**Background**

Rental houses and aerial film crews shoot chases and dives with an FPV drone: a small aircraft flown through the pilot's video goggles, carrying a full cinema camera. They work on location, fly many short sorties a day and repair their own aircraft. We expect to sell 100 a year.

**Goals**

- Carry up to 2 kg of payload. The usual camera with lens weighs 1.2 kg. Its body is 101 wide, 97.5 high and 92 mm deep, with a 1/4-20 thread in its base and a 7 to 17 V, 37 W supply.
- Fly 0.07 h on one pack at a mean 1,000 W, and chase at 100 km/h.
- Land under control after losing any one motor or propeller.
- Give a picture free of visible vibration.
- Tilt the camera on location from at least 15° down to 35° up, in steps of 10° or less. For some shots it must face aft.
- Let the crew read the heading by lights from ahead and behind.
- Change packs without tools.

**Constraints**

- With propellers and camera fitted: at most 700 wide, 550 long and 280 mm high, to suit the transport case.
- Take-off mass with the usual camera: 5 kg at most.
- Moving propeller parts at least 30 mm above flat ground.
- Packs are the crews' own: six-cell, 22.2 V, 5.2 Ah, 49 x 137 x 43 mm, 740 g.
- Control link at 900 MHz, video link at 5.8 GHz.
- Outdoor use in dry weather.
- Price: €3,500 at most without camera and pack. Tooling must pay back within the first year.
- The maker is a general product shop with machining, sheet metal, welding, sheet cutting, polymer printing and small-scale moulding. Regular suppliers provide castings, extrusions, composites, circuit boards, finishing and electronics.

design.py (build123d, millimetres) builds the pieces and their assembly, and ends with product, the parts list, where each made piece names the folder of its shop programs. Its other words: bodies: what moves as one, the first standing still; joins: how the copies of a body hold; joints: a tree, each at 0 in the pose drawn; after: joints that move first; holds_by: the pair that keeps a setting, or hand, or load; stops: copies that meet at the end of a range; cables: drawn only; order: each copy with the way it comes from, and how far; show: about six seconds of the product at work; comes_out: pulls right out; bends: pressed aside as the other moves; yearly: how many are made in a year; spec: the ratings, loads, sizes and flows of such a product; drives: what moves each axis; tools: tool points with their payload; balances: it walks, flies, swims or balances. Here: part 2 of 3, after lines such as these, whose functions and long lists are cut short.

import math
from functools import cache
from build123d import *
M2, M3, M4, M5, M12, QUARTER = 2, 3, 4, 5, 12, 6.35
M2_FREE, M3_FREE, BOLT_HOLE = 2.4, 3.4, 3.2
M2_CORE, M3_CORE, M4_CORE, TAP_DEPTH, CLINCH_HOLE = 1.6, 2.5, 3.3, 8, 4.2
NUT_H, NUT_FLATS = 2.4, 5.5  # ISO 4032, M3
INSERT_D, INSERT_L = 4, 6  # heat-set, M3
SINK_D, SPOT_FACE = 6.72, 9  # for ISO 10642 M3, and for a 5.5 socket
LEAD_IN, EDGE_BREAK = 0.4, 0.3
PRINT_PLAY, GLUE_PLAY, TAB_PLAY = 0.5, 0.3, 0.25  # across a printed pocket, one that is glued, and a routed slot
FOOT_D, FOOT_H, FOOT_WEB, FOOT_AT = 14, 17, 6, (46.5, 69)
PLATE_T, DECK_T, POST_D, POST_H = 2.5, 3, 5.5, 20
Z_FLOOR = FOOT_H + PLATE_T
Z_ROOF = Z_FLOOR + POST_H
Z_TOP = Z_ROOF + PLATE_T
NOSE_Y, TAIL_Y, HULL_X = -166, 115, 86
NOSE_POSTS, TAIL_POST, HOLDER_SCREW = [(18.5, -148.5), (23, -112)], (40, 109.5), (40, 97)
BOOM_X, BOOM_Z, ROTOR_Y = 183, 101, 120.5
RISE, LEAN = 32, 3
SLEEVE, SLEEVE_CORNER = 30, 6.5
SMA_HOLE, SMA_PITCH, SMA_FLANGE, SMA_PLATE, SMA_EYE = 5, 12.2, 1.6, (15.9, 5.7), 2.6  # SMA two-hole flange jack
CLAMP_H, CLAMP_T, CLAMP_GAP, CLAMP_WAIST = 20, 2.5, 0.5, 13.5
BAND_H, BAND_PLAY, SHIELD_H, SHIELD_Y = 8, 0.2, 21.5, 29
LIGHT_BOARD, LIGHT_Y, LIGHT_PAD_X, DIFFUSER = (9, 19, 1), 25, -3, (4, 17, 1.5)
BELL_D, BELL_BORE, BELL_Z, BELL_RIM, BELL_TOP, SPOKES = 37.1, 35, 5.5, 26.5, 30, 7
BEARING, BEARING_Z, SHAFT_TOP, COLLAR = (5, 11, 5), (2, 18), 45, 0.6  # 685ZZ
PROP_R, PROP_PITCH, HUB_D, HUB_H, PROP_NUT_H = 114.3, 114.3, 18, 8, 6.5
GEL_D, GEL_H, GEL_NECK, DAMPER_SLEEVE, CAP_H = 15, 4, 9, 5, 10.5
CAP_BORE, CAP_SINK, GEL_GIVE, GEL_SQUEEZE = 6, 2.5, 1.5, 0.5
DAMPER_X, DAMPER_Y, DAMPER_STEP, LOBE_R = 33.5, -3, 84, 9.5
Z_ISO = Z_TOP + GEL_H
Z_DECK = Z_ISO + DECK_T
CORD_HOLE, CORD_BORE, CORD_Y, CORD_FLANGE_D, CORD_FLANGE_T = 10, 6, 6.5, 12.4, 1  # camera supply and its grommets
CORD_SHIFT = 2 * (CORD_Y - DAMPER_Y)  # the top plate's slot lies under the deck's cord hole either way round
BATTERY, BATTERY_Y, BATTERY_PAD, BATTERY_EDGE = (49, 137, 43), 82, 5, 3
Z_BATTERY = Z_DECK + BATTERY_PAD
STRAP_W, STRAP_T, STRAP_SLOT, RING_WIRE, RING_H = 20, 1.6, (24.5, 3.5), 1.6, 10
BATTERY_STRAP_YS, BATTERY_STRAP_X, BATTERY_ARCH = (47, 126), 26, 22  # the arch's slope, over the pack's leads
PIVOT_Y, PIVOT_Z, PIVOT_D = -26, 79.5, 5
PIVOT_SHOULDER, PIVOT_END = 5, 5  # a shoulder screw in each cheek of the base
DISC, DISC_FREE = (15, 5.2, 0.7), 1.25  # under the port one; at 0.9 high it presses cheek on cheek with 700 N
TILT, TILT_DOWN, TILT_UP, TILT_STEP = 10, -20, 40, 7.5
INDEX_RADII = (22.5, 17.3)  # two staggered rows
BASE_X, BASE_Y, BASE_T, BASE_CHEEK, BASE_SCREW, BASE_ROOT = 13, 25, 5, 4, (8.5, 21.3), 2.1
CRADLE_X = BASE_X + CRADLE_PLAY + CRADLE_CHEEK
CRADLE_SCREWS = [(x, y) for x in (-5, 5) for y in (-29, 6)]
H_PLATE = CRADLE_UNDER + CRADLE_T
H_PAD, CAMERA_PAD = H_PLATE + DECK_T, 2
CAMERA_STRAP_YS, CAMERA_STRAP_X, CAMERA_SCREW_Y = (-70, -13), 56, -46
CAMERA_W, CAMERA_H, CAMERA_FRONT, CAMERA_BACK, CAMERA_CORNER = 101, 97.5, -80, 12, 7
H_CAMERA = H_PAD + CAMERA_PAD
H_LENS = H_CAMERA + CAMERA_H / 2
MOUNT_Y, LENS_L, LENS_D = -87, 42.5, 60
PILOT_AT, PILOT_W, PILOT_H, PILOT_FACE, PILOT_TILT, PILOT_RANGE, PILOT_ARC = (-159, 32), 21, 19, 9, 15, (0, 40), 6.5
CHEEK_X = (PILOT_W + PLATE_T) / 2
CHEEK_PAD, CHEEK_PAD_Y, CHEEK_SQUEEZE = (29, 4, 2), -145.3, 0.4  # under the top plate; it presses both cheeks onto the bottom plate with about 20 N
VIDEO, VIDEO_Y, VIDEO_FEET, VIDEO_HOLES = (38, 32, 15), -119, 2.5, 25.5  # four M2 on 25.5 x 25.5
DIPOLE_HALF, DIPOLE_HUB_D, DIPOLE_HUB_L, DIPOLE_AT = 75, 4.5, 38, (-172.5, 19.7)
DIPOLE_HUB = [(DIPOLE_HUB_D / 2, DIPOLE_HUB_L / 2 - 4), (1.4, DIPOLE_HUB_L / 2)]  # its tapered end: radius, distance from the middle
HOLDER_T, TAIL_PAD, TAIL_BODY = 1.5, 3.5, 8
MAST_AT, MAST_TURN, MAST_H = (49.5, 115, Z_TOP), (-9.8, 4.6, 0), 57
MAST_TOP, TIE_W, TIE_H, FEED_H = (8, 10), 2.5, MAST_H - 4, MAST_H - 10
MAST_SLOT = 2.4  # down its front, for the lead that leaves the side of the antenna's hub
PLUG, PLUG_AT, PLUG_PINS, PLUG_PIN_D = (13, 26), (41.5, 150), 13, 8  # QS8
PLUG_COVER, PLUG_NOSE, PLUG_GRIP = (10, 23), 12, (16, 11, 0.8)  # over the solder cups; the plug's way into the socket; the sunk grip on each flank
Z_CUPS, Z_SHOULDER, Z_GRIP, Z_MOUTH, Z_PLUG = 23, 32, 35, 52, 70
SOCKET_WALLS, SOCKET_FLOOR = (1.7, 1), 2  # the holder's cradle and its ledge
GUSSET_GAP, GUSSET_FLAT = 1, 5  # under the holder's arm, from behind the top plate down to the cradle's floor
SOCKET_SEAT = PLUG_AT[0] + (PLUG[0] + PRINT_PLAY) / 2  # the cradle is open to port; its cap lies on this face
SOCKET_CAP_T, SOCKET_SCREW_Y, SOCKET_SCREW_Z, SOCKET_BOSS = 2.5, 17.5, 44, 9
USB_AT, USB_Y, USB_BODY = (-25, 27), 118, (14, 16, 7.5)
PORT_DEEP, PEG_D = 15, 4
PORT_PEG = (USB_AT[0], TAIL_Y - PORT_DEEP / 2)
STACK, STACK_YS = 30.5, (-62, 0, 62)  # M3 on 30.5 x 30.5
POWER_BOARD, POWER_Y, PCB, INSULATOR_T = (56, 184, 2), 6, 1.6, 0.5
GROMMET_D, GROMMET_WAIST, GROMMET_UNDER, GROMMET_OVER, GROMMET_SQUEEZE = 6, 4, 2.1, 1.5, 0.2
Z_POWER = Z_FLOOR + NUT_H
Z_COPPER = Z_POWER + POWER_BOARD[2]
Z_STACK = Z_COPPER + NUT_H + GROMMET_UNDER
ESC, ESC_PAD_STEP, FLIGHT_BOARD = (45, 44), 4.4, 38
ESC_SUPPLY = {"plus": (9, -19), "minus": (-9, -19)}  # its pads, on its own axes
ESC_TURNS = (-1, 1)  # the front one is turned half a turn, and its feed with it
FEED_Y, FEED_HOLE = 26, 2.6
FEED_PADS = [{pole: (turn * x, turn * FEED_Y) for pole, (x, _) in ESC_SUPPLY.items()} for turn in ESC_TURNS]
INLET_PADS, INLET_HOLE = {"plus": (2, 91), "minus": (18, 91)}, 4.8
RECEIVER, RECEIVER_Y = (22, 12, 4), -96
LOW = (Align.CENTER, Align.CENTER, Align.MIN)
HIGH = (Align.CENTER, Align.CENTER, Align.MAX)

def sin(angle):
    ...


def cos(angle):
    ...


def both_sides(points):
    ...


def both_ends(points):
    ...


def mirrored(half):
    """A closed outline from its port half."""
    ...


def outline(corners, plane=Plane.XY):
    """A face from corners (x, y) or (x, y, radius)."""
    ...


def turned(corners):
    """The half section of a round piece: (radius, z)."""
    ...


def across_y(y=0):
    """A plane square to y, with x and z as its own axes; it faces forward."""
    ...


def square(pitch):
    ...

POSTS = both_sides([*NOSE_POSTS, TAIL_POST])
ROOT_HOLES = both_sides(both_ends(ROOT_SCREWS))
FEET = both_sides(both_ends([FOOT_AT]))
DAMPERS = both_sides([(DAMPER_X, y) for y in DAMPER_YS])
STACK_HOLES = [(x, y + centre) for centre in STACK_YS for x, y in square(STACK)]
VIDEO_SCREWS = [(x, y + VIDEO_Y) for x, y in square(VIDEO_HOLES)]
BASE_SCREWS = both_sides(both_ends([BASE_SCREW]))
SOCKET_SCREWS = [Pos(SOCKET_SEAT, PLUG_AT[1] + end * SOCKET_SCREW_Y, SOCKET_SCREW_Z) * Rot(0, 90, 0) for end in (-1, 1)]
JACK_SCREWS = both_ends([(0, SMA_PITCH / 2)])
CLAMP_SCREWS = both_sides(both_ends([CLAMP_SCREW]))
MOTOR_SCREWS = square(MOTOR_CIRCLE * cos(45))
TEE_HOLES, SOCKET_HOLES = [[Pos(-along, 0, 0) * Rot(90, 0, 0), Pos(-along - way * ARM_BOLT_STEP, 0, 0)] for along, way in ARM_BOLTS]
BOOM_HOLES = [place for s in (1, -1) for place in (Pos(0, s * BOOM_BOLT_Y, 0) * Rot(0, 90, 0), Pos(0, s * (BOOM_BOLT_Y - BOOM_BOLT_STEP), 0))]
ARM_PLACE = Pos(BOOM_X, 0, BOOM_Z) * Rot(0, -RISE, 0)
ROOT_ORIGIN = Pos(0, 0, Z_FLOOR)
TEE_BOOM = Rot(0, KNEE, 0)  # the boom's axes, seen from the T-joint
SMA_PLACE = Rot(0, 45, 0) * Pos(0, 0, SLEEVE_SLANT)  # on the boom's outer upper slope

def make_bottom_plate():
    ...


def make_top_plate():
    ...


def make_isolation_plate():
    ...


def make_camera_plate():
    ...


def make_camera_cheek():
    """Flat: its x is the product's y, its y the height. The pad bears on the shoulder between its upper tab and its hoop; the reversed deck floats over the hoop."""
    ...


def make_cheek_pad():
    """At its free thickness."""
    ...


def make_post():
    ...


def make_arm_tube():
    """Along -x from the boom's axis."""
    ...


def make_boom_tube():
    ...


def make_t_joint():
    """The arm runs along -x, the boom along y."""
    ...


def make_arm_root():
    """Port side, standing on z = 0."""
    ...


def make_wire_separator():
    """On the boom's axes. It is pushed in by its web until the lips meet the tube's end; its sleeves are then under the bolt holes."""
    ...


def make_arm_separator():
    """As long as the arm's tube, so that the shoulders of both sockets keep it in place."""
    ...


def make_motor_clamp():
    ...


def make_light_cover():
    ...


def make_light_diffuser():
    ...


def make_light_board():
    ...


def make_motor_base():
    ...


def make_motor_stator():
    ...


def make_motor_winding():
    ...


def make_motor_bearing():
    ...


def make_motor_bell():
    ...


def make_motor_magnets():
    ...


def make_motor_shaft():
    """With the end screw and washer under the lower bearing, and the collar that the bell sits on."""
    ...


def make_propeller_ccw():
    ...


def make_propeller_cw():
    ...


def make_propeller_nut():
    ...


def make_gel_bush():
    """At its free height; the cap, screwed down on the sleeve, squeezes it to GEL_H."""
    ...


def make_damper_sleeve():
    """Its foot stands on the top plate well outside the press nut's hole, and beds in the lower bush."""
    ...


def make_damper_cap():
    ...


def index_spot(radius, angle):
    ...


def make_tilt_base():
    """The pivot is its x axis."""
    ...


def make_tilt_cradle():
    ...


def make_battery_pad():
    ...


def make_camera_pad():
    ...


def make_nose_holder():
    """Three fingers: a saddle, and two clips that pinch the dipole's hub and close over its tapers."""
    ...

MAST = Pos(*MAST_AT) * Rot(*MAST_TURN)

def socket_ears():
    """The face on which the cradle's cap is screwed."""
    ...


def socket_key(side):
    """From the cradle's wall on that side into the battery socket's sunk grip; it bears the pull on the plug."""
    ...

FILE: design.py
def make_tail_holder():
    """The mast of the upright antenna, and the cradle of the battery socket. The cradle is open to port from top to bottom, so it goes onto a socket that is already on its leads."""
    x, y = PLUG_AT
    wide_inside, long_inside, rim = PLUG[0] + PRINT_PLAY, PLUG[1] + PRINT_PLAY, Z_TOP + TAIL_BODY
    wall_x, arm_end, floor = x - wide_inside / 2 - SOCKET_WALLS[0], y - 10, Z_SHOULDER - SOCKET_FLOOR
    with BuildPart() as holder:
        for height, wide, deep, inboard in ((-3, 11, 13, -1), (FEED_H + 1, *MAST_TOP, 0)):
            with BuildSketch(Plane(MAST).offset(height)):
                with Locations((inboard, 0)):
                    RectangleRounded(wide, deep, 2.5)
        loft()
        for height, wide in ((TAIL_BODY - 3, 13), (TAIL_BODY + 3, 8), (TAIL_BODY + 12, 5)):  # the flare of its foot, on the inner side
            with BuildSketch(Plane(MAST).offset(height)):
                RectangleRounded(wide, MAST_TOP[1], 2, align=(Align.MAX, Align.CENTER))
        loft()
        with BuildSketch(Plane(MAST).offset(MAST_H)):
            RectangleRounded(*MAST_TOP, 2.5)
        extrude(amount=FEED_H + 1 - MAST_H)
        split(bisect_by=Plane.XY.offset(Z_TOP))
        foot = [(wall_x, 101), (35, 92.5, 4), (45, 92.5, 4), (55.5, 110, 4), (55.5, 123, 4), (SOCKET_SEAT, 127), (SOCKET_SEAT, arm_end), (wall_x, arm_end)]
        extrude(outline(foot, Plane.XY.offset(Z_TOP)), TAIL_BODY)  # runs on into the cradle's inboard wall, and bears the pull on the plug
        gusset = [(TAIL_Y + GUSSET_GAP, Z_TOP), (arm_end, Z_TOP), (arm_end, floor), (arm_end - GUSSET_FLAT, floor)]
        extrude(outline(gusset, Plane.YZ.offset(wall_x)), SOCKET_SEAT - wall_x)
        for wall, down_to in zip(SOCKET_WALLS, (Z_TOP - 4, floor)):
            with BuildSketch(Plane.XY.offset(rim)):
                with Locations(PLUG_AT):
                    RectangleRounded(wide_inside + 2 * wall, long_inside + 2 * wall, 1 + wall)
            extrude(amount=down_to - rim)
        extrude(socket_ears(), -SOCKET_BOSS)
        with Locations((SOCKET_SEAT, y)):
            Box(wide_inside, long_inside + 2 * SOCKET_WALLS[0], rim, align=(Align.MIN, Align.CENTER, Align.MIN), mode=Mode.SUBTRACT)
        for size, depth in ((PLUG, rim - Z_SHOULDER), (PLUG_COVER, rim)):
            back, half = x - (size[0] + PRINT_PLAY) / 2, (size[1] + PRINT_PLAY) / 2
            flank = [(back, half, 1.1), (SOCKET_SEAT - LEAD_IN, half), (SOCKET_SEAT, half + LEAD_IN)]
            corners = [*[(u, y + v, *r) for u, v, *r in flank], *[(u, y - v, *r) for u, v, *r in reversed(flank)]]
            extrude(outline(corners, Plane.XY.offset(rim)), -depth, mode=Mode.SUBTRACT)
        add(socket_key(-1))
        with Locations(*SOCKET_SCREWS):
            Cylinder(INSERT_D / 2, INSERT_L + 1, align=HIGH, mode=Mode.SUBTRACT)
        with Locations(MAST):
            Cylinder(1.9, 3 * MAST_H, mode=Mode.SUBTRACT)
            Box(MAST_SLOT, 7.5, 3 * MAST_H, align=(Align.CENTER, Align.MAX, Align.CENTER), mode=Mode.SUBTRACT)
            with Locations((0, 0, MAST_H)):
                Cylinder((DIPOLE_HUB_D + PRINT_PLAY) / 2, 26.7, align=HIGH, mode=Mode.SUBTRACT)
            with Locations((MAST_TOP[0] / 2, 0, TIE_H)):  # a notch, where the tie bears on the antenna
                Box(MAST_TOP[0] - 2, 20, TIE_W + 0.5, mode=Mode.SUBTRACT)
        with Locations(*[(*at, Z_TOP + TAIL_PAD + MAST_H) for at in (TAIL_POST, HOLDER_SCREW)]):
            CounterBoreHole(M3_FREE / 2, 3.1, MAST_H)
    return holder.part


def make_socket_cap():
    """Closes the cradle; it seats on the holder, with its key in the socket's other grip."""
    with BuildPart() as cap:
        extrude(socket_ears(), SOCKET_CAP_T)
        with BuildSketch(Plane.YZ.offset(SOCKET_SEAT)):
            with Locations((PLUG_AT[1], Z_SHOULDER - SOCKET_FLOOR)):
                RectangleRounded(PLUG[1] + PRINT_PLAY + 2 * SOCKET_WALLS[1], SOCKET_SCREW_Z - Z_SHOULDER + SOCKET_FLOOR, 2, align=(Align.CENTER, Align.MIN))
        extrude(amount=SOCKET_CAP_T)
        add(socket_key(1))
        with Locations(*SOCKET_SCREWS):
            Hole(M3_FREE / 2)
    return cap.part


def make_cable_tie():
    with BuildPart() as tie:
        with BuildSketch():
            wide = (MAST_TOP[0] + DIPOLE_HUB_D) / 2
            with Locations(((DIPOLE_HUB_D - wide) / 2, 0)):
                RectangleRounded(wide + 2, MAST_TOP[1] + 2, 2.2)
                RectangleRounded(wide, MAST_TOP[1], 1.2, mode=Mode.SUBTRACT)
        extrude(amount=TIE_W / 2, both=True)
        with Locations((-2.5, MAST_TOP[1] / 2 + 2.6)):
            Box(7, 4.2, 4.5)
    return tie.part


def make_port_holder():
    """Slips over the starboard tail post; its peg in the top plate keeps it from turning."""
    x, z = USB_AT
    with BuildPart() as holder:
        with BuildSketch(Plane.XY.offset(Z_FLOOR)):
            with Locations(PORT_PEG):
                RectangleRounded(22, PORT_DEEP, 1.5)
        extrude(amount=POST_H - PRINT_PLAY / 2)
        with Locations((*PORT_PEG, Z_ROOF)):
            Cylinder(PEG_D / 2, 2 * (PLATE_T - PRINT_PLAY))
        chamfer(holder.faces().sort_by(Axis.Z)[-1].edges(), LEAD_IN)
        with BuildSketch(Plane.XY.offset(Z_FLOOR)):
            with Locations((-TAIL_POST[0] + 4, TAIL_POST[1])):
                SlotCenterToCenter(8, POST_D + 3.4)
        extrude(amount=POST_H / 4)
        with Locations((-TAIL_POST[0], TAIL_POST[1])):
            Hole((POST_D + PRINT_PLAY) / 2)
        with BuildSketch(across_y(USB_Y)):
            with Locations((x, z)):
                RectangleRounded(USB_BODY[0] + GLUE_PLAY, USB_BODY[2] + GLUE_PLAY, 2.1)
        extrude(amount=USB_BODY[1], mode=Mode.SUBTRACT)
        with BuildSketch(across_y(TAIL_Y)):  # the lead passes the back wall, which takes the push of a plug
            with Locations((x, z)):
                SlotOverall(9, 4.5)
        extrude(amount=PORT_DEEP, mode=Mode.SUBTRACT)
    return holder.part


# Boards and radios

def make_power_board():
    with BuildPart() as board:
        with BuildSketch():
            with Locations((0, POWER_Y)):
                RectangleRounded(*POWER_BOARD[:2], 4)
            with Locations(*STACK_HOLES):
                Circle(BOLT_HOLE / 2, mode=Mode.SUBTRACT)
            with Locations(*[pad for feed in FEED_PADS for pad in feed.values()]):
                Circle(FEED_HOLE / 2, mode=Mode.SUBTRACT)
            with Locations(*INLET_PADS.values()):
                Circle(INLET_HOLE / 2, mode=Mode.SUBTRACT)
        extrude(amount=POWER_BOARD[2])
    return board.part


def make_speed_controller():
    """Four channels; its supply pads and signal socket face -y."""
    with BuildPart() as esc:
        with BuildSketch():
            RectangleRounded(*ESC, 3)
        extrude(amount=PCB)
        with GridLocations(7, 6, 4, 4):  # transistors
            Box(5, 5, 1, align=HIGH)
        with Locations((0, 1, PCB)):  # heat sink
            Box(22, 26, 2, align=LOW)
            with GridLocations(4, 1, 6, 1):
                Box(1.2, 26, 4.5, align=LOW)
        with Locations((0, 3 - ESC[1] / 2, PCB)):
            Box(10, 4.5, 3, align=LOW)
        with Locations(*[(*pad, PCB) for pad in ESC_SUPPLY.values()]):
            Box(6, 5, 0.1, align=LOW)
        with Locations(*square(STACK)):
            Hole(GROMMET_WAIST / 2)
    return esc.part


FLIGHT_SOCKETS = [(0, 16.5, 10, 4.5), (0, -16.5, 10, 4.5), (12, 0, 4.5, 17), (-12, 0, 4.5, 17), (8.3, -16.5, 5, 4.5), (-8.3, -16.5, 5, 4.5), (-8.3, 16.5, 5, 4.5)]


def make_flight_controller():
    with BuildPart() as board:
        with BuildSketch():
            RectangleRounded(FLIGHT_BOARD, FLIGHT_BOARD, 3)
        extrude(amount=PCB)
        for x, y, wide, deep in FLIGHT_SOCKETS:
            with Locations((x, y, PCB)):
                Box(wide, deep, 3, align=LOW)
        with Locations((0, -4, PCB)):  # processor
            Box(10, 10, 1.4, align=LOW)
        with Locations((-3, 7, PCB), (3, 7, PCB)):  # gyro, barometer
            Box(3, 3, 1, align=LOW)
        with Locations(*square(STACK)):
            Hole(GROMMET_WAIST / 2)
    return board.part


def make_board_insulator():
    """It lies on the bottom plate, under the power board's joints."""
    with BuildPart() as sheet:
        with BuildSketch():
            with Locations((0, POWER_Y)):
                RectangleRounded(POWER_BOARD[0] + 2, POWER_BOARD[1] + 2, 5)
            with Locations(*STACK_HOLES):
                Circle(NUT_FLATS / 2 + 1, mode=Mode.SUBTRACT)
        extrude(amount=INSULATOR_T)
    return sheet.part


def make_stack_grommet():
    """Waisted, so that its board touches no metal; z = 0 is the board's underside. Both flanges are at their free height."""
    bore, low, high = M3 / 2 + 0.05, -GROMMET_UNDER - GROMMET_SQUEEZE, PCB + GROMMET_OVER + GROMMET_SQUEEZE
    with BuildPart() as grommet:
        revolve(turned([(bore, low), (GROMMET_D / 2, low, 0.5), (GROMMET_D / 2, 0), (GROMMET_WAIST / 2, 0), (GROMMET_WAIST / 2, PCB), (GROMMET_D / 2, PCB), (GROMMET_D / 2, high, 0.8), (bore, high)]), Axis.Z)
    return grommet.part


def make_receiver():
    with BuildPart() as receiver:
        Box(*RECEIVER, align=LOW)
        fillet(receiver.edges().filter_by(Axis.Z), 1.5)
    return receiver.part


def make_video_unit():
    wide, deep, high = VIDEO
    with BuildPart() as unit:
        with BuildSketch(Plane.XY.offset(VIDEO_FEET)):
            RectangleRounded(wide, deep, 3)
        extrude(amount=high)
        with Locations((0, 0, VIDEO_FEET + high / 2)):  # fins on both flanks
            with Locations(*[(s * wide / 2, 0, 2.2 * k) for s in (1, -1) for k in range(-2, 3)]):
                Box(2.4, deep, 1, mode=Mode.SUBTRACT)
        with BuildSketch(Plane.XY.offset(VIDEO_FEET + 2.6)):  # seam of its lower cover
            Rectangle(wide, deep)
            RectangleRounded(wide - 2.4, deep - 1.6, 2.2, mode=Mode.SUBTRACT)
        extrude(amount=1, mode=Mode.SUBTRACT)
        with Locations((0, deep / 2, 7)):  # antenna and supply sockets
            Box(24, 4, 5, align=(Align.CENTER, Align.MIN, Align.MIN))
        with Locations(*square(VIDEO_HOLES)):
            Cylinder(2.2, VIDEO_FEET, align=LOW)
            Cylinder(M2 / 2, 6, align=LOW, mode=Mode.SUBTRACT)
    return unit.part


def make_pilot_camera():
    """It looks along -y; the pivot is its x axis."""
    with BuildPart() as camera:
        with BuildSketch(across_y(16 - PILOT_FACE)):
            RectangleRounded(PILOT_W, PILOT_H, 2.5)
        extrude(amount=16)
        chamfer(camera.faces().sort_by(Axis.Y)[0].edges(), 1)
        with Locations(*[(x, -PILOT_FACE, z) for x, z in square(14)]):
            Cylinder(0.9, 1.5, rotation=(90, 0, 0), mode=Mode.SUBTRACT)
        with Locations((0, 1, PILOT_H / 2)), GridLocations(2, 1, 8, 1):  # cooling ribs on top
            Box(0.9, 9, 1, mode=Mode.SUBTRACT)
        with Locations((0, -PILOT_FACE, 0)):  # M12 x 0.5 lens thread
            Cylinder(M12 / 2, 10, rotation=(90, 0, 0), mode=Mode.SUBTRACT)
        with Locations(*[Plane.YZ.offset(s * (PILOT_W / 2 - 2)) for s in (1, -1)]):
            with Locations((0, 0), index_spot(PILOT_ARC, -PILOT_TILT)):
                Cylinder(M2 / 2, 4, mode=Mode.SUBTRACT)
    return camera.part


def make_pilot_lens():
    with BuildPart() as lens:
        revolve(turned([(0, -4), (M12 / 2, -4), (M12 / 2, 2), (6.8, 2.5), (6.8, 6), (6.3, 6.5), (4.2, 6.5), (3.6, 5.4), (0, 6.6)]), Axis.Z)
    return lens.part


def make_control_antenna():
    """A sleeved T dipole for 900 MHz, along z."""
    half = [*DIPOLE_HUB, (0.8, DIPOLE_HUB_L / 2), (0.8, DIPOLE_HALF - 12), (1.6, DIPOLE_HALF - 11), (1.6, DIPOLE_HALF, 1.2)]
    with BuildPart() as antenna:
        revolve(turned([(0, -DIPOLE_HALF), *[(r, -z, *rest) for r, z, *rest in reversed(half)], *half, (0, DIPOLE_HALF)]), Axis.Z)
    return antenna.part


def make_antenna_jack():
    """SMA, 1/4-36."""
    with BuildPart() as jack:
        with BuildSketch():
            SlotOverall(*SMA_PLATE, rotation=90)
        extrude(amount=SMA_FLANGE)
        Cylinder(QUARTER / 2, 9, align=LOW)
        Cylinder(SMA_HOLE / 2 - 0.3, 5, align=HIGH)
        with Locations(*JACK_SCREWS):
            Hole(SMA_EYE / 2)
    return jack.part


def make_antenna_plug():
    with BuildPart() as plug:
        with BuildSketch(Plane.XY.offset(4)):
            RegularPolygon(4, 6, major_radius=False)
        extrude(amount=6)
        with Locations((0, 0, 10)):
            Cylinder(3.6, 3, align=LOW)
        Cylinder(QUARTER / 2, 9, align=LOW, mode=Mode.SUBTRACT)
    return plug.part


def make_antenna_stem():
    with BuildPart() as stem:
        revolve(turned([(0, 13), (2.8, 13), (2.8, 36), (2.1, 38), (2.1, 62), (0, 62)]), Axis.Z)
    return stem.part


def make_antenna_cap():
    with BuildPart() as cap:
        revolve(turned([(0, 62), (3.5, 62), (8.6, 66, 2), (8.6, 78, 3.5), (0, 78)]), Axis.Z)
        with Locations((0, 0, 76)), PolarLocations(8.2, 3, 90):  # windows of its three catches
            Box(3, 3.5, 1.6, mode=Mode.SUBTRACT)
    return cap.part


def make_usb_port():
    """USB-C socket of the extension lead; it faces +y."""
    wide, deep, high = USB_BODY
    with BuildPart() as port:
        with BuildSketch(across_y()):
            RectangleRounded(wide, high, 2)
        extrude(amount=deep)
        with BuildSketch(across_y()):
            SlotOverall(8.4, 2.6)
            Rectangle(6.6, 0.7, mode=Mode.SUBTRACT)
        extrude(amount=6.2, mode=Mode.SUBTRACT)
    return port.part


def make_battery_socket():
    """QS8, the half with the pins; z = 0 is its shoulder."""
    high = Z_MOUTH - Z_SHOULDER
    with BuildPart() as socket:
        for size, length in ((PLUG, high), (PLUG_COVER, Z_CUPS - Z_SHOULDER)):
            with BuildSketch():
                RectangleRounded(*size, 1)
            extrude(amount=length)
        chamfer(socket.faces().sort_by(Axis.Z)[0].edges(), 0.9)
        with Locations(*both_sides([(PLUG[0] / 2, 0, Z_GRIP - Z_SHOULDER)])):
            Box(2 * PLUG_GRIP[2], *PLUG_GRIP[:2], align=LOW, mode=Mode.SUBTRACT)
        with Locations((0, 0, high)):
            Box(PLUG[0] - 3, PLUG[1] - 3, PLUG_NOSE + 0.5, align=HIGH, mode=Mode.SUBTRACT)
            with GridLocations(1, PLUG_PINS, 1, 2):
                Cylinder(PLUG_PIN_D / 2, PLUG_NOSE + 0.5, align=HIGH)
    return socket.part


def make_battery_plug():
    """QS8, the half with the sockets; z = 0 is the mouth of its mate. All of its ribbed body stands clear, for the fingers."""
    high = Z_PLUG - Z_MOUTH
    with BuildPart() as plug:
        with BuildSketch():
            RectangleRounded(*PLUG, 1)
        extrude(amount=high)
        with BuildSketch(Plane.XY.offset(4), Plane.XY.offset(8), Plane.XY.offset(12)):  # grooves of the grip
            Rectangle(*PLUG)
            RectangleRounded(*[size - 2 * PLUG_GRIP[2] for size in PLUG], 1, mode=Mode.SUBTRACT)
        extrude(amount=2, mode=Mode.SUBTRACT)
        Box(PLUG[0] - 3, PLUG[1] - 3, PLUG_NOSE, align=HIGH)
        with GridLocations(1, PLUG_PINS, 1, 2):
            Cylinder(PLUG_PIN_D / 2, PLUG_NOSE, align=HIGH, mode=Mode.SUBTRACT)
    return plug.part


def make_battery():
    wide, long, high = BATTERY
    with BuildPart() as battery:
        Box(wide, long, high, align=LOW)
        fillet(battery.edges(), BATTERY_EDGE)
        with BuildSketch(across_y(long / 2)) as opening:  # the open end of the shrunk sleeve
            with Locations((0, high / 2)):
                Ellipse(18, 12)
        extrude(amount=1, mode=Mode.SUBTRACT)
        with BuildSketch(across_y(long / 2)):  # the cells' edges show in it
            add(opening.sketch_local)
            with Locations((0, high / 2)), GridLocations(1, 6, 1, 3):
                Rectangle(wide, 1.6, mode=Mode.INTERSECT)
        extrude(amount=2, mode=Mode.SUBTRACT)
        with Locations((0, 14 - long / 2, high)):  # where the leads leave
            Box(22, 12, 7.5, align=LOW)
    return battery.part


# Straps: each is drawn across y, closed by a steel ring

def camera_strap_way():
    """The inner side of the strap, port half: under the plate, up through its slot and over the camera."""
    x, top = CAMERA_STRAP_X - STRAP_T / 2, H_CAMERA + CAMERA_H
    return [(x, H_PLATE), (x, H_PAD + 1), (CAMERA_W / 2, top - CAMERA_CORNER), (CAMERA_W / 2 - CAMERA_CORNER, top)]


def battery_strap_way():
    """It bears on the pack's upper edges, and rises from them over the leads."""
    x = BATTERY[0] / 2
    eaves = Z_BATTERY + BATTERY[2] - BATTERY_EDGE * (1 - cos(BATTERY_ARCH) / (1 + sin(BATTERY_ARCH)))
    return [(BATTERY_STRAP_X - STRAP_T / 2, Z_ISO), (BATTERY_STRAP_X - STRAP_T / 2, Z_DECK + 1), (x, Z_BATTERY + 4), (x, eaves, BATTERY_EDGE), (0, eaves + x * sin(BATTERY_ARCH) / cos(BATTERY_ARCH), 15)]


def strap_ring():
    """Its bars lie along y and z."""
    with BuildPart() as ring:
        with BuildSketch(Plane.YZ):
            RectangleRounded(STRAP_W + 0.6 + 2 * RING_WIRE, RING_H + RING_WIRE, 1 + RING_WIRE)
            RectangleRounded(STRAP_W + 0.6, RING_H - RING_WIRE, 1, mode=Mode.SUBTRACT)
        extrude(amount=RING_WIRE / 2, both=True)
        fillet(ring.faces().filter_by(Axis.X).edges(), 0.7)
    return ring.part


def strap(way, ring_at, tail_from):
    """One turn, and the tail that comes back through the ring and lies on it."""
    inner = outline(mirrored(way), across_y())
    side = math.copysign(1, ring_at[0])
    with BuildPart() as band:
        with BuildPart():
            extrude(offset(inner, 2 * STRAP_T, mode=Mode.PRIVATE), STRAP_W / 2, both=True)
            with Locations((tail_from, 0, ring_at[1] - 25)):
                Box(100, STRAP_W, 150, align=(Align.MIN if side > 0 else Align.MAX, Align.CENTER, Align.MIN), mode=Mode.INTERSECT)
        extrude(offset(inner, STRAP_T, mode=Mode.PRIVATE), STRAP_W / 2, both=True)
        with Locations((ring_at[0], 0, ring_at[1] + RING_H / 2), (ring_at[0], 0, ring_at[1] - RING_H / 2)):
            Cylinder(STRAP_T + RING_WIRE / 2 + 0.1, STRAP_W, rotation=(90, 0, 0))
        extrude(inner, STRAP_W / 2, both=True, mode=Mode.SUBTRACT)
        with Locations((ring_at[0], 0, ring_at[1])):
            add(strap_ring(), mode=Mode.SUBTRACT)
    return band.part


CAMERA_RING, BATTERY_RING = (54.5, 76), (-27, 81)


def make_camera_strap():
    return strap(camera_strap_way(), CAMERA_RING, -15)


def make_battery_strap():
    return strap(battery_strap_way(), BATTERY_RING, 24)


def make_strap_ring():
    return strap_ring()


# Cinema camera, drawn on the camera plate's axes

H_SOCKETS, THROAT_R = H_CAMERA + 13, 24
SDI_X, EXTENSION_X, DC_X = 30, 8, -32.5  # the DC input lies outboard of the battery's flank, so its plug passes the pack by 3 at every tilt
DC_PLUG_D, DC_PLUG_OUT, DC_PLUG_TAIL, DC_NOSE = 9.5, 21.6, 23, (7, 10)  # push-pull elbow, size 0B
DC_SOCKET = Pos(DC_X, CAMERA_BACK, H_SOCKETS) * Rot(-90, 0, 0)
CAMERA_AERIAL = (-CAMERA_W / 2 - 3.6, CAMERA_BACK - 6, H_LENS + 9)
RELEASE_BUTTONS = both_sides([(45, CAMERA_BACK, H_LENS)])
BAY, BAY_X, BAY_DEEP, GRILLE_Y = (38, 70), 21.5, 3.5, -42

def make_cinema_camera():
    half, top, front, back = CAMERA_W / 2, H_CAMERA + CAMERA_H, CAMERA_FRONT, CAMERA_BACK
    with BuildPart() as camera:
        extrude(outline(mirrored([(half - 5, H_CAMERA), (half, H_CAMERA + 5), (half, top - CAMERA_CORNER), (half - CAMERA_CORNER, top)]), across_y(back)), back - front)
        chamfer(camera.faces().filter_by(Axis.Y).edges(), 1.5)
        for y, wide, high in ((front, CAMERA_W - 6, CAMERA_H - 24), (front - 3, CAMERA_W - 13, CAMERA_H - 24), (front - 5.2, 48, 48)):  # the faceted face
            with BuildSketch(across_y(y)):
                with Locations((0, H_LENS)):
                    Rectangle(wide, high)
        loft(ruled=True)
        for s in (1, -1):  # brow and chin, with their scallops
            edge = H_LENS + s * CAMERA_H / 2
            extrude(outline([(front + 2, edge), (front - 4.5, edge), (front - 5.5, edge - s * 1), (front - 5.5, edge - s * 8), (front - 2, edge - s * 15), (front + 2, edge - s * 15)], Plane.YZ), half - 7.5, both=True)
            with BuildSketch(across_y(front - 3.5)):
                with Locations(*[(10.5 * (k - 2.5), edge - s * 13) for k in range(6)]):
                    SlotOverall(11, 8, rotation=90)
            extrude(amount=3, mode=Mode.SUBTRACT)
        with Locations(Pos(0, front, H_LENS) * Rot(90, 0, 0)):
            Cylinder(35, front - MOUNT_Y - 1.5, align=LOW)
            with Locations((36.5, 0)):  # lens release
                Cylinder(6, 5.3, align=LOW)
            with Locations((-35, -28)):  # tally lamp
                Cylinder(1.8, 4.6, align=LOW)
        with BuildSketch(across_y(front - 2.8)):  # the face's four diagonal seams, and its two microphones
            with Locations((0, H_LENS)):
                with Locations(*[Pos(x, z) * Rot(0, 0, math.copysign(45, x * z)) for x, z in both_sides(both_ends([(34, 27)]))]):
                    Rectangle(15, 0.6)
                with Locations(*both_sides([(27, -31)])):
                    Circle(0.7)
        extrude(amount=2.5, mode=Mode.SUBTRACT)
        flanks = Plane.YZ.offset(half), Plane.YZ.offset(-half)
        with BuildSketch(*flanks):  # air intake and outlet, each sunk in its frame
            with Locations((GRILLE_Y, H_LENS)):
                RectangleRounded(32, 53, 1.5)
        extrude(amount=0.8, both=True, mode=Mode.SUBTRACT)
        with BuildSketch(*flanks):
            with Locations(*[(GRILLE_Y + 4.4 * (i - 3), H_LENS - 22 + 8 * j + 4 * (i % 2)) for i in range(7) for j in range(6)]):
                Rectangle(2.8, 6.4)
        extrude(amount=2, both=True, mode=Mode.SUBTRACT)
        with BuildSketch(flanks[0]):  # microphone and headphone jacks, service port
            with Locations((-52, H_CAMERA + 15), (-39, H_CAMERA + 15)):
                Circle(4.5)
                Circle(3.4, mode=Mode.SUBTRACT)
                Circle(1.8)
            with Locations((-26, H_CAMERA + 15)):
                SlotOverall(6, 3, rotation=90)
        extrude(amount=-2, mode=Mode.SUBTRACT)
        with BuildSketch(flanks[1]):  # speaker
            with Locations((-30, H_CAMERA + 13)):
                Circle(1)
                with PolarLocations(3.2, 6):
                    Circle(1)
        extrude(amount=2, mode=Mode.SUBTRACT)
        with Locations((0, -36, top)):  # screen
            Box(62, 56, 0.6, align=HIGH, mode=Mode.SUBTRACT)
        bays = both_sides([(BAY_X, top)])
        with BuildSketch(across_y(back)):  # two battery bays, open at the top
            with Locations(*bays):
                Rectangle(*BAY, align=(Align.CENTER, Align.MAX))
                for down, size in ((65, (32, 8)), (28, (6, 30))):  # contact block, rib
                    with Locations((0, -down)):
                        Rectangle(*size, mode=Mode.SUBTRACT)
                for down, high in ((12, 10), (38, 16)):  # guide lugs
                    with Locations(*both_sides([(BAY[0] / 2, -down)])):
                        RectangleRounded(4, high, 1, mode=Mode.SUBTRACT)
            with Locations(*both_sides([(BAY_X + BAY[0] / 2, H_LENS - 0.5)])):  # latches
                Circle(2.4, mode=Mode.SUBTRACT)
            with Locations((0, H_SOCKETS)):  # connector row
                RectangleRounded(84, 15, 2)
            with Locations(*[(x, H_SOCKETS) for x in (SDI_X, EXTENSION_X, DC_X)]):
                Circle(5, mode=Mode.SUBTRACT)
                Circle(3)
        extrude(amount=BAY_DEEP, mode=Mode.SUBTRACT)
        with BuildSketch(across_y(back)):  # contacts, and the wells of the corner screws
            with Locations(*bays), Locations(*[(x, -67.5) for x in (-9.5, 6, 11)], *both_sides([(14.5, -63), (14.5, -65.5)])):
                Circle(0.7)
            with Locations(*both_sides([(half - 4, top - 7)])):
                Circle(3)
        extrude(amount=BAY_DEEP, mode=Mode.SUBTRACT)
        with BuildSketch(across_y(back - BAY_DEEP)):  # screw heads
            with Locations(*both_sides([(BAY_X, top - 5), (BAY_X, top - 47), (half - 4, top - 7)]), (-39.5, H_SOCKETS + 4.5)):
                Circle(1.7)
                RegularPolygon(0.8, 6, mode=Mode.SUBTRACT)
        extrude(amount=-1)
        x, y, z = CAMERA_AERIAL
        extrude(outline([(-half, z), (x - 4.6, z), (x - 4.6, z - 22), (-half, z - 28)], across_y(y)), 4, both=True)  # antenna foot
        with Locations(CAMERA_AERIAL):
            add(make_camera_antenna(), mode=Mode.SUBTRACT)
        with Locations(*RELEASE_BUTTONS):
            add(make_release_button(), mode=Mode.SUBTRACT)
        with Locations(DC_SOCKET):
            add(make_camera_plug(), mode=Mode.SUBTRACT)
        with Locations(Pos(0, MOUNT_Y, H_LENS) * Rot(90, 0, 0)):  # the throat behind the mount
            add(make_lens_mount(), mode=Mode.SUBTRACT)
            Cylinder(THROAT_R + 2, 7, align=HIGH, mode=Mode.SUBTRACT)
        with Locations((0, CAMERA_SCREW_Y, H_CAMERA)):  # 1/4-20
            Cylinder(QUARTER / 2, 7.5, align=LOW, mode=Mode.SUBTRACT)
    return camera.part


def make_camera_plug():
    """z = 0 is the mouth of its socket; its key turns the tail toward -x."""
    r, elbow = DC_PLUG_D / 2, DC_PLUG_OUT - DC_PLUG_D / 2
    with BuildPart() as plug:
        revolve(turned([(0, -DC_NOSE[1]), (DC_NOSE[0] / 2 - LEAD_IN, -DC_NOSE[1]), (DC_NOSE[0] / 2, LEAD_IN - DC_NOSE[1]), (DC_NOSE[0] / 2, 0), (r, 0), (r, 9), (r - 0.8, 9.5), (r - 0.8, elbow), (0, elbow)]), Axis.Z)
        with Locations((0, DC_NOSE[0] / 2)):
            Box(1, 1, DC_NOSE[1] / 2, align=HIGH)
        with Locations((0, 0, elbow)):
            Box(DC_PLUG_D, DC_PLUG_D, DC_PLUG_D)
        with Locations(Pos(0, 0, elbow) * Rot(0, -90, 0)):
            Cylinder(r - 0.5, DC_PLUG_TAIL - 6, align=LOW)
            Cone(r - 0.5, 2, DC_PLUG_TAIL, align=LOW)
    return plug.part


def make_release_button():
    with BuildPart() as button:
        Box(5.5, 2.5, 20, align=(Align.CENTER, Align.MIN, Align.CENTER))
        chamfer(button.faces().sort_by(Axis.Y)[-1].edges(), 0.8)
        Box(3, 3, 12, align=(Align.CENTER, Align.MAX, Align.CENTER))  # stem and flange
        with Locations((0, -3, 0)):
            Box(5, 1.5, 15)
    return button.part


def make_camera_antenna():
    with BuildPart() as antenna:
        revolve(turned([(0, -6), (2.6, -6), (2.6, -4), (1.8, -4), (1.8, 0), (2.6, 0), (2.6, 10), (3.2, 11), (3.2, 28, 1), (0, 28)]), Axis.Z)
    return antenna.part


def make_lens_mount():
    with BuildPart() as mount:
        revolve(turned([(THROAT_R, -1.5), (THROAT_R + 2, -1.5), (THROAT_R + 2, -5), (31, -5), (31, -3.5), (29, -3.5), (29, -1.5), (33, -1.5), (33, 0.8), (32, 2), (THROAT_R, 2)]), Axis.Z)
    return mount.part


def make_lens():
    """9 mm T2.9, with two geared rings; z = 0 is its flange."""
    r = LENS_D / 2
    with BuildPart() as lens:
        revolve(turned([(0, -5), (THROAT_R + 1.8, -5), (THROAT_R + 1.8, -3.5), (THROAT_R, -3.5), (THROAT_R, 0), (r + 1.6, 0), (r + 1.6, 3), (r - 1, 4), (r - 1, 13), (r - 2, 14), (r - 2, 22), (r - 1, 23), (r - 1, 31), (r, 32), (r, LENS_L - 0.6), (r - 0.6, LENS_L), (r - 1.8, LENS_L),
                        (r - 1.8, LENS_L - 3), (13.5, LENS_L - 3), (11.5, LENS_L - 4.5), (11.5, LENS_L - 5.6), (12, LENS_L - 6), (12, LENS_L - 7), (0, LENS_L - 7)]), Axis.Z)
        for z in (6, 25):
            with BuildSketch(Plane.XY.offset(z)):
                Polygon(*[((r + rise) * cos(6 * k + turn), (r + rise) * sin(6 * k + turn)) for k in range(60) for rise, turn in ((-0.6, 0), (0.9, 2), (0.9, 4))], align=None)
            extrude(amount=5)
    return lens.part


def make_lens_glass():
    with BuildPart() as glass:
        with BuildSketch(Plane.XZ):
            with BuildLine():
                Polyline((0, 4), (0, 0), (12, 0), (12, 1))
                TangentArc((0, 4), (12, 1), tangent=(1, 0))
            make_face()
        revolve(axis=Axis.Z)
    return glass.part


# Standard parts

def hex_socket(across, z):
    with BuildSketch(Plane.XY.offset(z)) as face:
        RegularPolygon(across / 2, 6, major_radius=False)
    return face.sketch


def screw(d, length, head, key):
    """head: its half section above the bearing face."""
    tip, top = 0.12 * d, head[-1][1]
    with BuildPart() as part:
        revolve(turned([(0, -length), (d / 2 - tip, -length), (d / 2, tip - length), (d / 2, head[0][1]), *head, (0, top)]), Axis.Z)
        extrude(hex_socket(key, top), -0.55 * (top - head[0][1]), mode=Mode.SUBTRACT)
    return part.part


@cache
def cap_screw(d, length):
    """ISO 4762"""
    r, key = {M2: (1.9, 1.5), M3: (2.75, 2.5)}[d]
    return screw(d, length, [(r, 0), (r, 0.9 * d), (r - 0.08 * d, d)], key)


@cache
def button_screw(length):
    """ISO 7380, M3"""
    return screw(M3, length, [(2.85, 0), (2.85, 0.25), (2.6, 0.66), (2, 1.25), (1.2, 1.65)], 2)


def make_nose_screw():
    """ISO 10642, M3 x 8"""
    return screw(M3, 8, [(M3 / 2 + 0.001, -1.86), (SINK_D / 2, 0)], 2)


def make_camera_screw():
    """1/4-20 UNC x 3/8"""
    return screw(QUARTER, 9.5, [(5.5, 0), (5.5, 2), (4.5, 3.4)], 4)


def make_pivot_screw():
    """Shoulder screw, 5 f9 with an M4 end."""
    r, tip = PIVOT_D / 2 - 0.02, -PIVOT_SHOULDER - PIVOT_END
    with BuildPart() as part:
        revolve(turned([(0, tip), (1.6, tip), (M4 / 2, tip + 0.4), (M4 / 2, -PIVOT_SHOULDER), (r, -PIVOT_SHOULDER), (r, 0), (4.5, 0), (4.5, 3.6), (4.1, 4), (0, 4)]), Axis.Z)
        extrude(hex_socket(2.5, 4), -2.4, mode=Mode.SUBTRACT)
    return part.part


def make_pivot_spring():
    """A disc spring at its free height, its rim on z = 0."""
    outer, inner, thick = DISC[0] / 2, DISC[1] / 2, DISC[2]
    with BuildPart() as spring:
        revolve(turned([(outer, 0), (outer, thick), (inner, DISC_FREE), (inner, DISC_FREE - thick)]), Axis.Z)
    return spring.part


@cache
def lock_nut():
    """ISO 10511, M3"""
    with BuildPart() as nut:
        extrude(hex_socket(NUT_FLATS, 0), NUT_H)
        revolve(turned([(0, 0), (2.6, 0), (2.6, 3.4), (2.2, 4), (0, 4)]), Axis.Z)
        Hole(M3 / 2)
    return nut.part


def make_board_nut():
    """ISO 4032, M3"""
    with BuildPart() as nut:
        extrude(hex_socket(NUT_FLATS, 0), NUT_H)
        Hole(M3 / 2)
    return nut.part


def make_press_nut():
    with BuildPart() as nut:
        revolve(turned([(M3 / 2, -0.9), (CLINCH_HOLE / 2, -0.9), (CLINCH_HOLE / 2, 0), (3.15, 0), (3.15, 1.5), (M3 / 2, 1.5)]), Axis.Z)
    return nut.part


def make_socket_insert():
    with BuildPart() as insert:
        Cylinder(INSERT_D / 2, INSERT_L, align=HIGH)
        Hole(M3 / 2)
    return insert.part


def make_cord_grommet():
    """z = 0 is the middle of its groove."""
    top = PLATE_T / 2 + CORD_FLANGE_T
    half = [(CORD_HOLE / 2, PLATE_T / 2), (CORD_FLANGE_D / 2, PLATE_T / 2), (CORD_FLANGE_D / 2, top, 0.7), (CORD_BORE / 2, top, 0.7)]
    with BuildPart() as grommet:
        revolve(turned([*half, *[(r, -z, *rest) for r, z, *rest in reversed(half)]]), Axis.Z)
    return grommet.part


def make_slot_grommet():
    """Oval, along y; z = 0 is the middle of its groove."""
    with BuildPart() as grommet:
        with BuildSketch():
            SlotCenterToCenter(CORD_SHIFT, CORD_FLANGE_D, rotation=90)
            SlotCenterToCenter(CORD_SHIFT, CORD_BORE, rotation=90, mode=Mode.SUBTRACT)
        extrude(amount=PLATE_T / 2 + CORD_FLANGE_T, both=True)
        fillet(grommet.faces().filter_by(Axis.Z).edges(), 0.7)
        with BuildSketch():
            SlotCenterToCenter(CORD_SHIFT, CORD_FLANGE_D, rotation=90)
            SlotCenterToCenter(CORD_SHIFT, CORD_HOLE, rotation=90, mode=Mode.SUBTRACT)
        extrude(amount=PLATE_T / 2, both=True, mode=Mode.SUBTRACT)
    return grommet.part


def make_foot():
    with BuildPart() as foot:
        revolve(turned([(3.3, 0), (FOOT_D / 2, 0, 1.5), (FOOT_D / 2, FOOT_H), (BOLT_HOLE / 2, FOOT_H), (BOLT_HOLE / 2, FOOT_H - FOOT_WEB), (3.3, FOOT_H - FOOT_WEB)]), Axis.Z)
    return foot.part


# Places

OVER = Rot(180, 0, 0)
SIDES = [Rot(0, 0, 0), Rot(0, 0, 180)]  # port, starboard
ARMS = [side * ARM_PLACE for side in SIDES]
BOOMS = [arm * TEE_BOOM for arm in ARMS]
ENDS = [[Rot(0, 0, 180), Rot(0, 0, 0)], [Rot(0, 0, 0), Rot(0, 0, 180)]]  # on each side: front, rear
BOOM_ENDS = [boom * end for boom, ends in zip(BOOMS, ENDS) for end in ends]
PODS = [end * Pos(0, ROTOR_Y, 0) for end in BOOM_ENDS]
CLAMPS = [pod * turn for pod in PODS for turn in (Rot(0, 0, 0), Rot(0, 180, 0))]
MOTORS = [clamp * Pos(0, 0, CLAMP_H) for clamp in CLAMPS]
ROTORS = [f"{side} {end} {level} rotor" for side in ("port", "starboard") for end in ("front", "rear") for level in ("upper", "lower")]
HANDS = [-1, 1, 1, -1, 1, -1, -1, 1]
BLADE_ANGLES = [29, 33, 27, 23, 34, 28, 30, 25]
PROPELLERS = [Pos((motor * Pos(0, 0, BELL_TOP + HUB_H / 2)).position) * Rot(0, LEAN if k < 4 else -LEAN, 0) * Rot(0, 0, BLADE_ANGLES[k]) for k, motor in enumerate(MOTORS)]
SMAS = [boom * SMA_PLACE for boom in BOOMS]
PIVOT = Pos(0, PIVOT_Y, PIVOT_Z)
CRADLE = PIVOT * Rot(-TILT, 0, 0)
LENS = CRADLE * Pos(0, MOUNT_Y, H_LENS) * Rot(90, 0, 0)
PILOT = Pos(0, *PILOT_AT) * Rot(-PILOT_TILT, 0, 0)
OUTWARD = [Rot(0, 90, 0), Rot(0, -90, 0)]  # z to port, z to starboard
PIVOT_SCREWS = [PIVOT * way * Pos(0, 0, BASE_X + PIVOT_SHOULDER) for way in OUTWARD]
INDEX_SCREWS = [PIVOT * Pos(0, 0, -INDEX_RADII[0]) * way * Pos(0, 0, CRADLE_X) for way in OUTWARD]
PILOT_SCREWS = [Pos(0, PILOT_AT[0], PILOT_AT[1] - drop) * way * Pos(0, 0, CHEEK_X + PLATE_T / 2) for way in OUTWARD for drop in (0, PILOT_ARC)]
CAMERA_STRAPS = [CRADLE * Pos(0, y, 0) for y in CAMERA_STRAP_YS]
BATTERY_STRAPS = [Pos(0, y, 0) for y in BATTERY_STRAP_YS]
ESCS = [Pos(0, y, Z_STACK) * Rot(0, 0, 90 - 90 * turn) for y, turn in zip(STACK_YS[::2], ESC_TURNS)]


def tube_bolts(side):
    """The middle of each through bolt on one side, with z toward its head: boom, arm at the T-joint, arm at the root."""
    forward = Rot(180 * side, 0, 0)
    return [*[BOOMS[side] * place for place in BOOM_HOLES], *[ARMS[side] * place for level, upright in (TEE_HOLES, SOCKET_HOLES) for place in (level * forward, upright)]]


BOLTS = tube_bolts(0) + tube_bolts(1)
PLAIN_UNDER = [*both_sides([NOSE_POSTS[1], TAIL_POST]), *ROOT_HOLES]
PLAIN_OVER = [*ROOT_HOLES, (-TAIL_POST[0], TAIL_POST[1])]
PRESS_NUTS = [*[Pos(*at, Z_FLOOR) for at in FEET], *[Pos(*at, Z_ROOF) * OVER for at in (*DAMPERS, HOLDER_SCREW)], *[Pos(x, y + PIVOT_Y, Z_ISO) * OVER for x, y in BASE_SCREWS]]

if __name__ == "__main__":
    post, tee, root, arm_tube, boom_tube = make_post(), make_t_joint(), make_arm_root(), make_arm_tube(), make_boom_tube()
    separator, arm_separator, pivot_screw, socket_insert = make_wire_separator(), make_arm_separator(), make_pivot_screw(), make_socket_insert()
    clamp, cover, diffuser, light_board, cheek = make_motor_clamp(), make_light_cover(), make_light_diffuser(), make_light_board(), make_camera_cheek()
    base, stator, winding, bearing = make_motor_base(), make_motor_stator(), make_motor_winding(), make_motor_bearing()
    bell, magnets, shaft, ccw, cw, prop_nut = make_motor_bell(), make_motor_magnets(), make_motor_shaft(), make_propeller_ccw(), make_propeller_cw(), make_propeller_nut()
    gel, sleeve, cap, foot, press_nut = make_gel_bush(), make_damper_sleeve(), make_damper_cap(), make_foot(), make_press_nut()
    esc, board_nut, grommet, dipole, button = make_speed_controller(), make_board_nut(), make_stack_grommet(), make_control_antenna(), make_release_button()
    jack, plug, stem, radome = make_antenna_jack(), make_antenna_plug(), make_antenna_stem(), make_antenna_cap()
    camera_strap, battery_strap, ring, nose_screw = make_camera_strap(), make_battery_strap(), make_strap_ring(), make_nose_screw()
    assembly = Compound(children=[
        Pos(0, 0, FOOT_H) * make_bottom_plate(),  # Bottom plate
        Pos(0, 0, Z_ROOF) * make_top_plate(),  # Top plate
        Pos(0, 0, Z_ISO) * make_isolation_plate(),  # Isolation plate
        *[Pos(*at, Z_FLOOR) * post for at in POSTS],  # Post
        *[Pos(*at) * foot for at in FEET],  # Foot
        *[place * press_nut for place in PRESS_NUTS],  # Press nut
        *[Pos(*at, FOOT_H - FOOT_WEB) * OVER * cap_screw(M3, 12) for at in FEET],  # Foot screw
        *[Pos(*at, FOOT_H) * OVER * cap_screw(M3, 8) for at in PLAIN_UNDER],  # Frame screw
        *[Pos(*at, Z_TOP) * cap_screw(M3, 8) for at in PLAIN_OVER],  # Frame screw
        *[Pos(*at, Z_TOP) * nose_screw for at in both_sides(NOSE_POSTS)],  # Nose screw
        *[Pos(*at, FOOT_H - HOLDER_T) * OVER * button_screw(10) for at in both_sides([NOSE_POSTS[0]])],  # Holder screw
        *[Pos(*at, Z_TOP + TAIL_PAD) * button_screw(10) for at in (TAIL_POST, HOLDER_SCREW)],  # Holder screw
        *[side * ROOT_ORIGIN * root for side in SIDES],  # Arm root
        *[place * arm_tube for place in ARMS],  # Arm tube
        *[place * tee for place in ARMS],  # T-joint
        *[place * boom_tube for place in BOOMS],  # Boom tube
        *[place * separator for place in BOOM_ENDS],  # Wire separator
        *[place * arm_separator for place in ARMS],  # Arm separator
        *[place * Pos(0, 0, SLEEVE / 2) * cap_screw(M3, 35) for place in BOLTS],  # Tube bolt
        *[place * OVER * Pos(0, 0, SLEEVE / 2) * lock_nut() for place in BOLTS],  # Tube nut
        *[place * clamp for place in CLAMPS],  # Motor clamp
        *[pod * Pos(*at, CLAMP_H) * cap_screw(M3, 45) for pod in PODS for at in CLAMP_SCREWS],  # Clamp screw
        *[pod * Pos(*at, -CLAMP_H) * OVER * lock_nut() for pod in PODS for at in CLAMP_SCREWS],  # Clamp nut
        *[pod * cover for pod in PODS],  # Light cover
        *[pod * Pos(0, LIGHT_Y, 0) * Rot(-90, 0, 0) * light_board for pod in PODS],  # Light board
        *[pod * Pos(0, SHIELD_Y - DIFFUSER[2], 0) * Rot(-90, 0, 0) * diffuser for pod in PODS],  # Light diffuser
        *[place * Pos(*at, -CLAMP_T) * OVER * button_screw(6) for place in MOTORS for at in MOTOR_SCREWS],  # Motor screw
        *[place * base for place in MOTORS],  # Motor base
        *[place * stator for place in MOTORS],  # Motor stator
        *[place * winding for place in MOTORS],  # Motor winding
        *[place * Pos(0, 0, z) * bearing for place in MOTORS for z in BEARING_Z],  # Motor bearing
        *[place * bell for place in MOTORS],  # Motor bell
        *[place * magnets for place in MOTORS],  # Motor magnets
        *[place * shaft for place in MOTORS],  # Motor shaft
        *[place * ccw for place, hand in zip(PROPELLERS, HANDS) if hand > 0],  # Propeller CCW
        *[place * cw for place, hand in zip(PROPELLERS, HANDS) if hand < 0],  # Propeller CW
        *[place * Pos(0, 0, BELL_TOP + HUB_H) * prop_nut for place in MOTORS],  # Propeller nut
        *[place * jack for place in SMAS],  # Antenna jack
        *[place * Pos(*at, SMA_FLANGE) * cap_screw(M2, 5) for place in SMAS for at in JACK_SCREWS],  # Jack screw
        *[place * plug for place in SMAS],  # Antenna plug
        *[place * stem for place in SMAS],  # Antenna stem
        *[place * radome for place in SMAS],  # Antenna cap
        Pos(0, 0, Z_FLOOR) * make_board_insulator(),  # Board insulator
        *[Pos(*at, z) * board_nut for z in (Z_FLOOR, Z_COPPER) for at in STACK_HOLES],  # Board nut
        Pos(0, 0, Z_POWER) * make_power_board(),  # Power board
        *[Pos(*at, Z_STACK) * grommet for at in STACK_HOLES],  # Stack grommet
        *[place * esc for place in ESCS],  # Speed controller
        Pos(0, STACK_YS[1], Z_STACK) * make_flight_controller(),  # Flight controller
        *[Pos(*at, FOOT_H) * OVER * button_screw(20) for at in STACK_HOLES],  # Stack screw
        *[Pos(*at, Z_STACK + PCB + GROMMET_OVER) * lock_nut() for at in STACK_HOLES],  # Stack nut
        Pos(0, RECEIVER_Y, Z_FLOOR) * make_receiver(),  # Receiver
        Pos(0, VIDEO_Y, Z_FLOOR) * make_video_unit(),  # Video unit
        *[Pos(*at, FOOT_H) * OVER * cap_screw(M2, 6) for at in VIDEO_SCREWS],  # Video screw
        *[Plane.YZ.offset(s * CHEEK_X - PLATE_T / 2).location * cheek for s in (1, -1)],  # Camera cheek
        Pos(0, CHEEK_PAD_Y, Z_ROOF - CHEEK_PAD[2]) * make_cheek_pad(),  # Cheek pad
        PILOT * make_pilot_camera(),  # Pilot camera
        PILOT * Pos(0, -PILOT_FACE, 0) * Rot(90, 0, 0) * make_pilot_lens(),  # Pilot lens
        *[place * cap_screw(M2, 6) for place in PILOT_SCREWS],  # Pilot screw
        Pos(0, 0, 0) * make_nose_holder(),  # Nose holder
        Pos(0, 0, 0) * make_tail_holder(),  # Tail holder
        *[place * socket_insert for place in SOCKET_SCREWS],  # Socket insert
        Pos(0, 0, 0) * make_socket_cap(),  # Socket cap
        *[place * Pos(0, 0, SOCKET_CAP_T) * button_screw(8) for place in SOCKET_SCREWS],  # Socket screw
        Pos(0, 0, 0) * make_port_holder(),  # Port holder
        *[place * dipole for place in (Pos(0, *DIPOLE_AT) * OUTWARD[0], MAST * Pos(0, 0, FEED_H))],  # Control antenna
        MAST * Pos(0, 0, TIE_H) * make_cable_tie(),  # Cable tie
        Pos(USB_AT[0], USB_Y, USB_AT[1]) * make_usb_port(),  # USB port
        Pos(*PLUG_AT, Z_SHOULDER) * make_battery_socket(),  # Battery socket
        Pos(*PLUG_AT, Z_MOUTH) * make_battery_plug(),  # Battery plug
        *[Pos(*at, Z_TOP) * sleeve for at in DAMPERS],  # Damper sleeve
        *[Pos(*at, Z_TOP) * gel for at in DAMPERS],  # Gel bush
        *[Pos(*at, Z_DECK + GEL_H) * OVER * gel for at in DAMPERS],  # Gel bush
        *[Pos(*at, Z_DECK + GEL_H) * cap for at in DAMPERS],  # Damper cap
        *[Pos(*at, Z_DECK + GEL_H + CAP_H - CAP_SINK) * cap_screw(M3, 25) for at in DAMPERS],  # Damper screw
        Pos(0, DAMPER_Y, Z_ROOF + PLATE_T / 2) * make_slot_grommet(),  # Slot grommet
        Pos(0, CORD_Y, Z_ISO + DECK_T / 2) * make_cord_grommet(),  # Cord grommet
        Pos(0, BATTERY_Y, Z_DECK) * make_battery_pad(),  # Battery pad
        Pos(0, BATTERY_Y, Z_BATTERY) * make_battery(),  # Battery
        *[place * battery_strap for place in BATTERY_STRAPS],  # Battery strap
        *[place * Pos(BATTERY_RING[0], 0, BATTERY_RING[1]) * ring for place in BATTERY_STRAPS],  # Battery strap ring
        PIVOT * make_tilt_base(),  # Tilt base
        *[Pos(x, y + PIVOT_Y, Z_DECK + BASE_T) * button_screw(10) for x, y in BASE_SCREWS],  # Base screw
        CRADLE * make_tilt_cradle(),  # Tilt cradle
        *[place * pivot_screw for place in PIVOT_SCREWS],  # Pivot screw
        PIVOT * OUTWARD[0] * Pos(0, 0, CRADLE_X) * make_pivot_spring(),  # Pivot spring
        *[place * cap_screw(M3, 8) for place in INDEX_SCREWS],  # Index screw
        CRADLE * Pos(0, 0, H_PLATE) * make_camera_plate(),  # Camera plate
        *[CRADLE * Pos(*at, H_PAD) * button_screw(8) for at in CRADLE_SCREWS],  # Cradle screw
        CRADLE * Pos(0, 0, H_PAD) * make_camera_pad(),  # Camera pad
        CRADLE * make_cinema_camera(),  # Cinema camera
        *[CRADLE * Pos(*at) * button for at in RELEASE_BUTTONS],  # Release button
        CRADLE * Pos(*CAMERA_AERIAL) * make_camera_antenna(),  # Camera antenna
        CRADLE * DC_SOCKET * make_camera_plug(),  # Camera plug
        LENS * make_lens_mount(),  # Lens mount
        LENS * Pos(0, 0, 2) * make_lens(),  # Lens
        LENS * Pos(0, 0, LENS_L - 5) * make_lens_glass(),  # Lens glass
        CRADLE * Pos(0, CAMERA_SCREW_Y, H_PLATE) * OVER * make_camera_screw(),  # Camera screw
        *[place * camera_strap for place in CAMERA_STRAPS],  # Camera strap
        *[place * Pos(CAMERA_RING[0], 0, CAMERA_RING[1]) * ring for place in CAMERA_STRAPS],  # Camera strap ring
    ])


CARBON, ALUMINIUM, GRIP, ANODISED = "phenolic laminate", "aluminium 6061-T6", "rubber EPDM", "#1d1d1f anodised aluminium"
BLACK, RED, BLACK_STEEL = "#1a1a1a plastic", "#e0301e plastic", "blackened steel"
MOTOR = "brushless outrunner motor 3115, 1050 rpm/V, 6S, 60 A, sensorless"
VIDEO_ANTENNA, CINEMA_CAMERA = "video antenna 5.8 GHz LHCP with SMA plug", "cinema camera 6K with 9 mm T2.9 lens, 7 to 17 V, 37 W"
PILOT_CAMERA, CAMERA_STRAP, BATTERY_STRAP = "FPV camera 21 mm with its lens", "webbing strap 20 x 500 with steel ring", "webbing strap 20 x 300 with steel ring"


def made(name, material, finish):
    return {name: {"folder": name.lower().replace(" ", "_").replace("-", "_"), "material": material, "finish": finish}}


def standard(name, size):
    return {name: {"bought": size, "finish": BLACK_STEEL}}


def bought(name, sold_as, material, finish, grams, **more):
    return {name: {"bought": sold_as, "material": material, "finish": finish, "grams": grams, **more}}


def thread(d, pitch, start, end, male=False):
    return {"male": male, "d": d, "pitch": pitch, "from": list(start), "to": list(end)}


def tapped(spots, low, high):
    return [thread(M3, 0.5, (*at, low), (*at, high)) for at in spots]


PIECES = {
    **made("Bottom plate", CARBON, "#232323 plastic"), **made("Top plate", CARBON, "#232323 plastic"), **made("Isolation plate", CARBON, "#232323 plastic"),
    **made("Camera plate", CARBON, "#232323 plastic"), **made("Camera cheek", CARBON, "#232323 plastic"), **made("Arm tube", CARBON, "#2a2a2a plastic"), **made("Boom tube", CARBON, "#2a2a2a plastic"),
    **made("Post", ALUMINIUM, ANODISED), **made("Arm root", ALUMINIUM, ANODISED), **made("T-joint", ALUMINIUM, ANODISED), **made("Motor clamp", ALUMINIUM, ANODISED),
    **made("Tilt base", ALUMINIUM, ANODISED), **made("Tilt cradle", ALUMINIUM, ANODISED), **made("Damper sleeve", ALUMINIUM, "aluminium"), **made("Damper cap", ALUMINIUM, ANODISED),
    **made("Wire separator", "PA12", BLACK), **made("Arm separator", "PA12", BLACK), **made("Board insulator", "PET", BLACK),
    **made("Light cover", "PA12", BLACK), **made("Nose holder", "PA12", BLACK), **made("Tail holder", "PA12", BLACK), **made("Socket cap", "PA12", BLACK), **made("Port holder", "PA12", BLACK),
    **made("Light diffuser", "acrylic", "white plastic"), **made("Battery pad", GRIP, "black rubber"), **made("Camera pad", GRIP, "black rubber"), **made("Cheek pad", GRIP, "black rubber"),
    **made("Power board", "FR4", BLACK), **made("Light board", "FR4", "white plastic"),
    # Screws in tapped metal and press nuts take medium thread lock; index, pilot and camera screws, which are reset, carry a nylon patch. Listed as plain screws
    **standard("Foot screw", "ISO4762 M3x12"), **standard("Frame screw", "ISO4762 M3x8"), **standard("Nose screw", "ISO10642 M3x8"), **standard("Holder screw", "ISO7380 M3x10"),
    **standard("Tube bolt", "ISO4762 M3x35"), **standard("Tube nut", "ISO10511 M3"), **standard("Clamp screw", "ISO4762 M3x45"), **standard("Clamp nut", "ISO10511 M3"),
    **standard("Motor screw", "ISO7380 M3x6"), **standard("Jack screw", "ISO4762 M2x5"), **standard("Stack screw", "ISO7380 M3x20"), **standard("Stack nut", "ISO10511 M3"),
    **standard("Video screw", "ISO4762 M2x6"), **standard("Pilot screw", "ISO4762 M2x6"), **standard("Damper screw", "ISO4762 M3x25"), **standard("Base screw", "ISO7380 M3x10"),
    **standard("Index screw", "ISO4762 M3x8"), **standard("Cradle screw", "ISO7380 M3x8"), **standard("Board nut", "ISO4032 M3"),
    **standard("Socket screw", "ISO7380 M3x8"), "Socket insert": {"bought": "INSERT M3x6"},
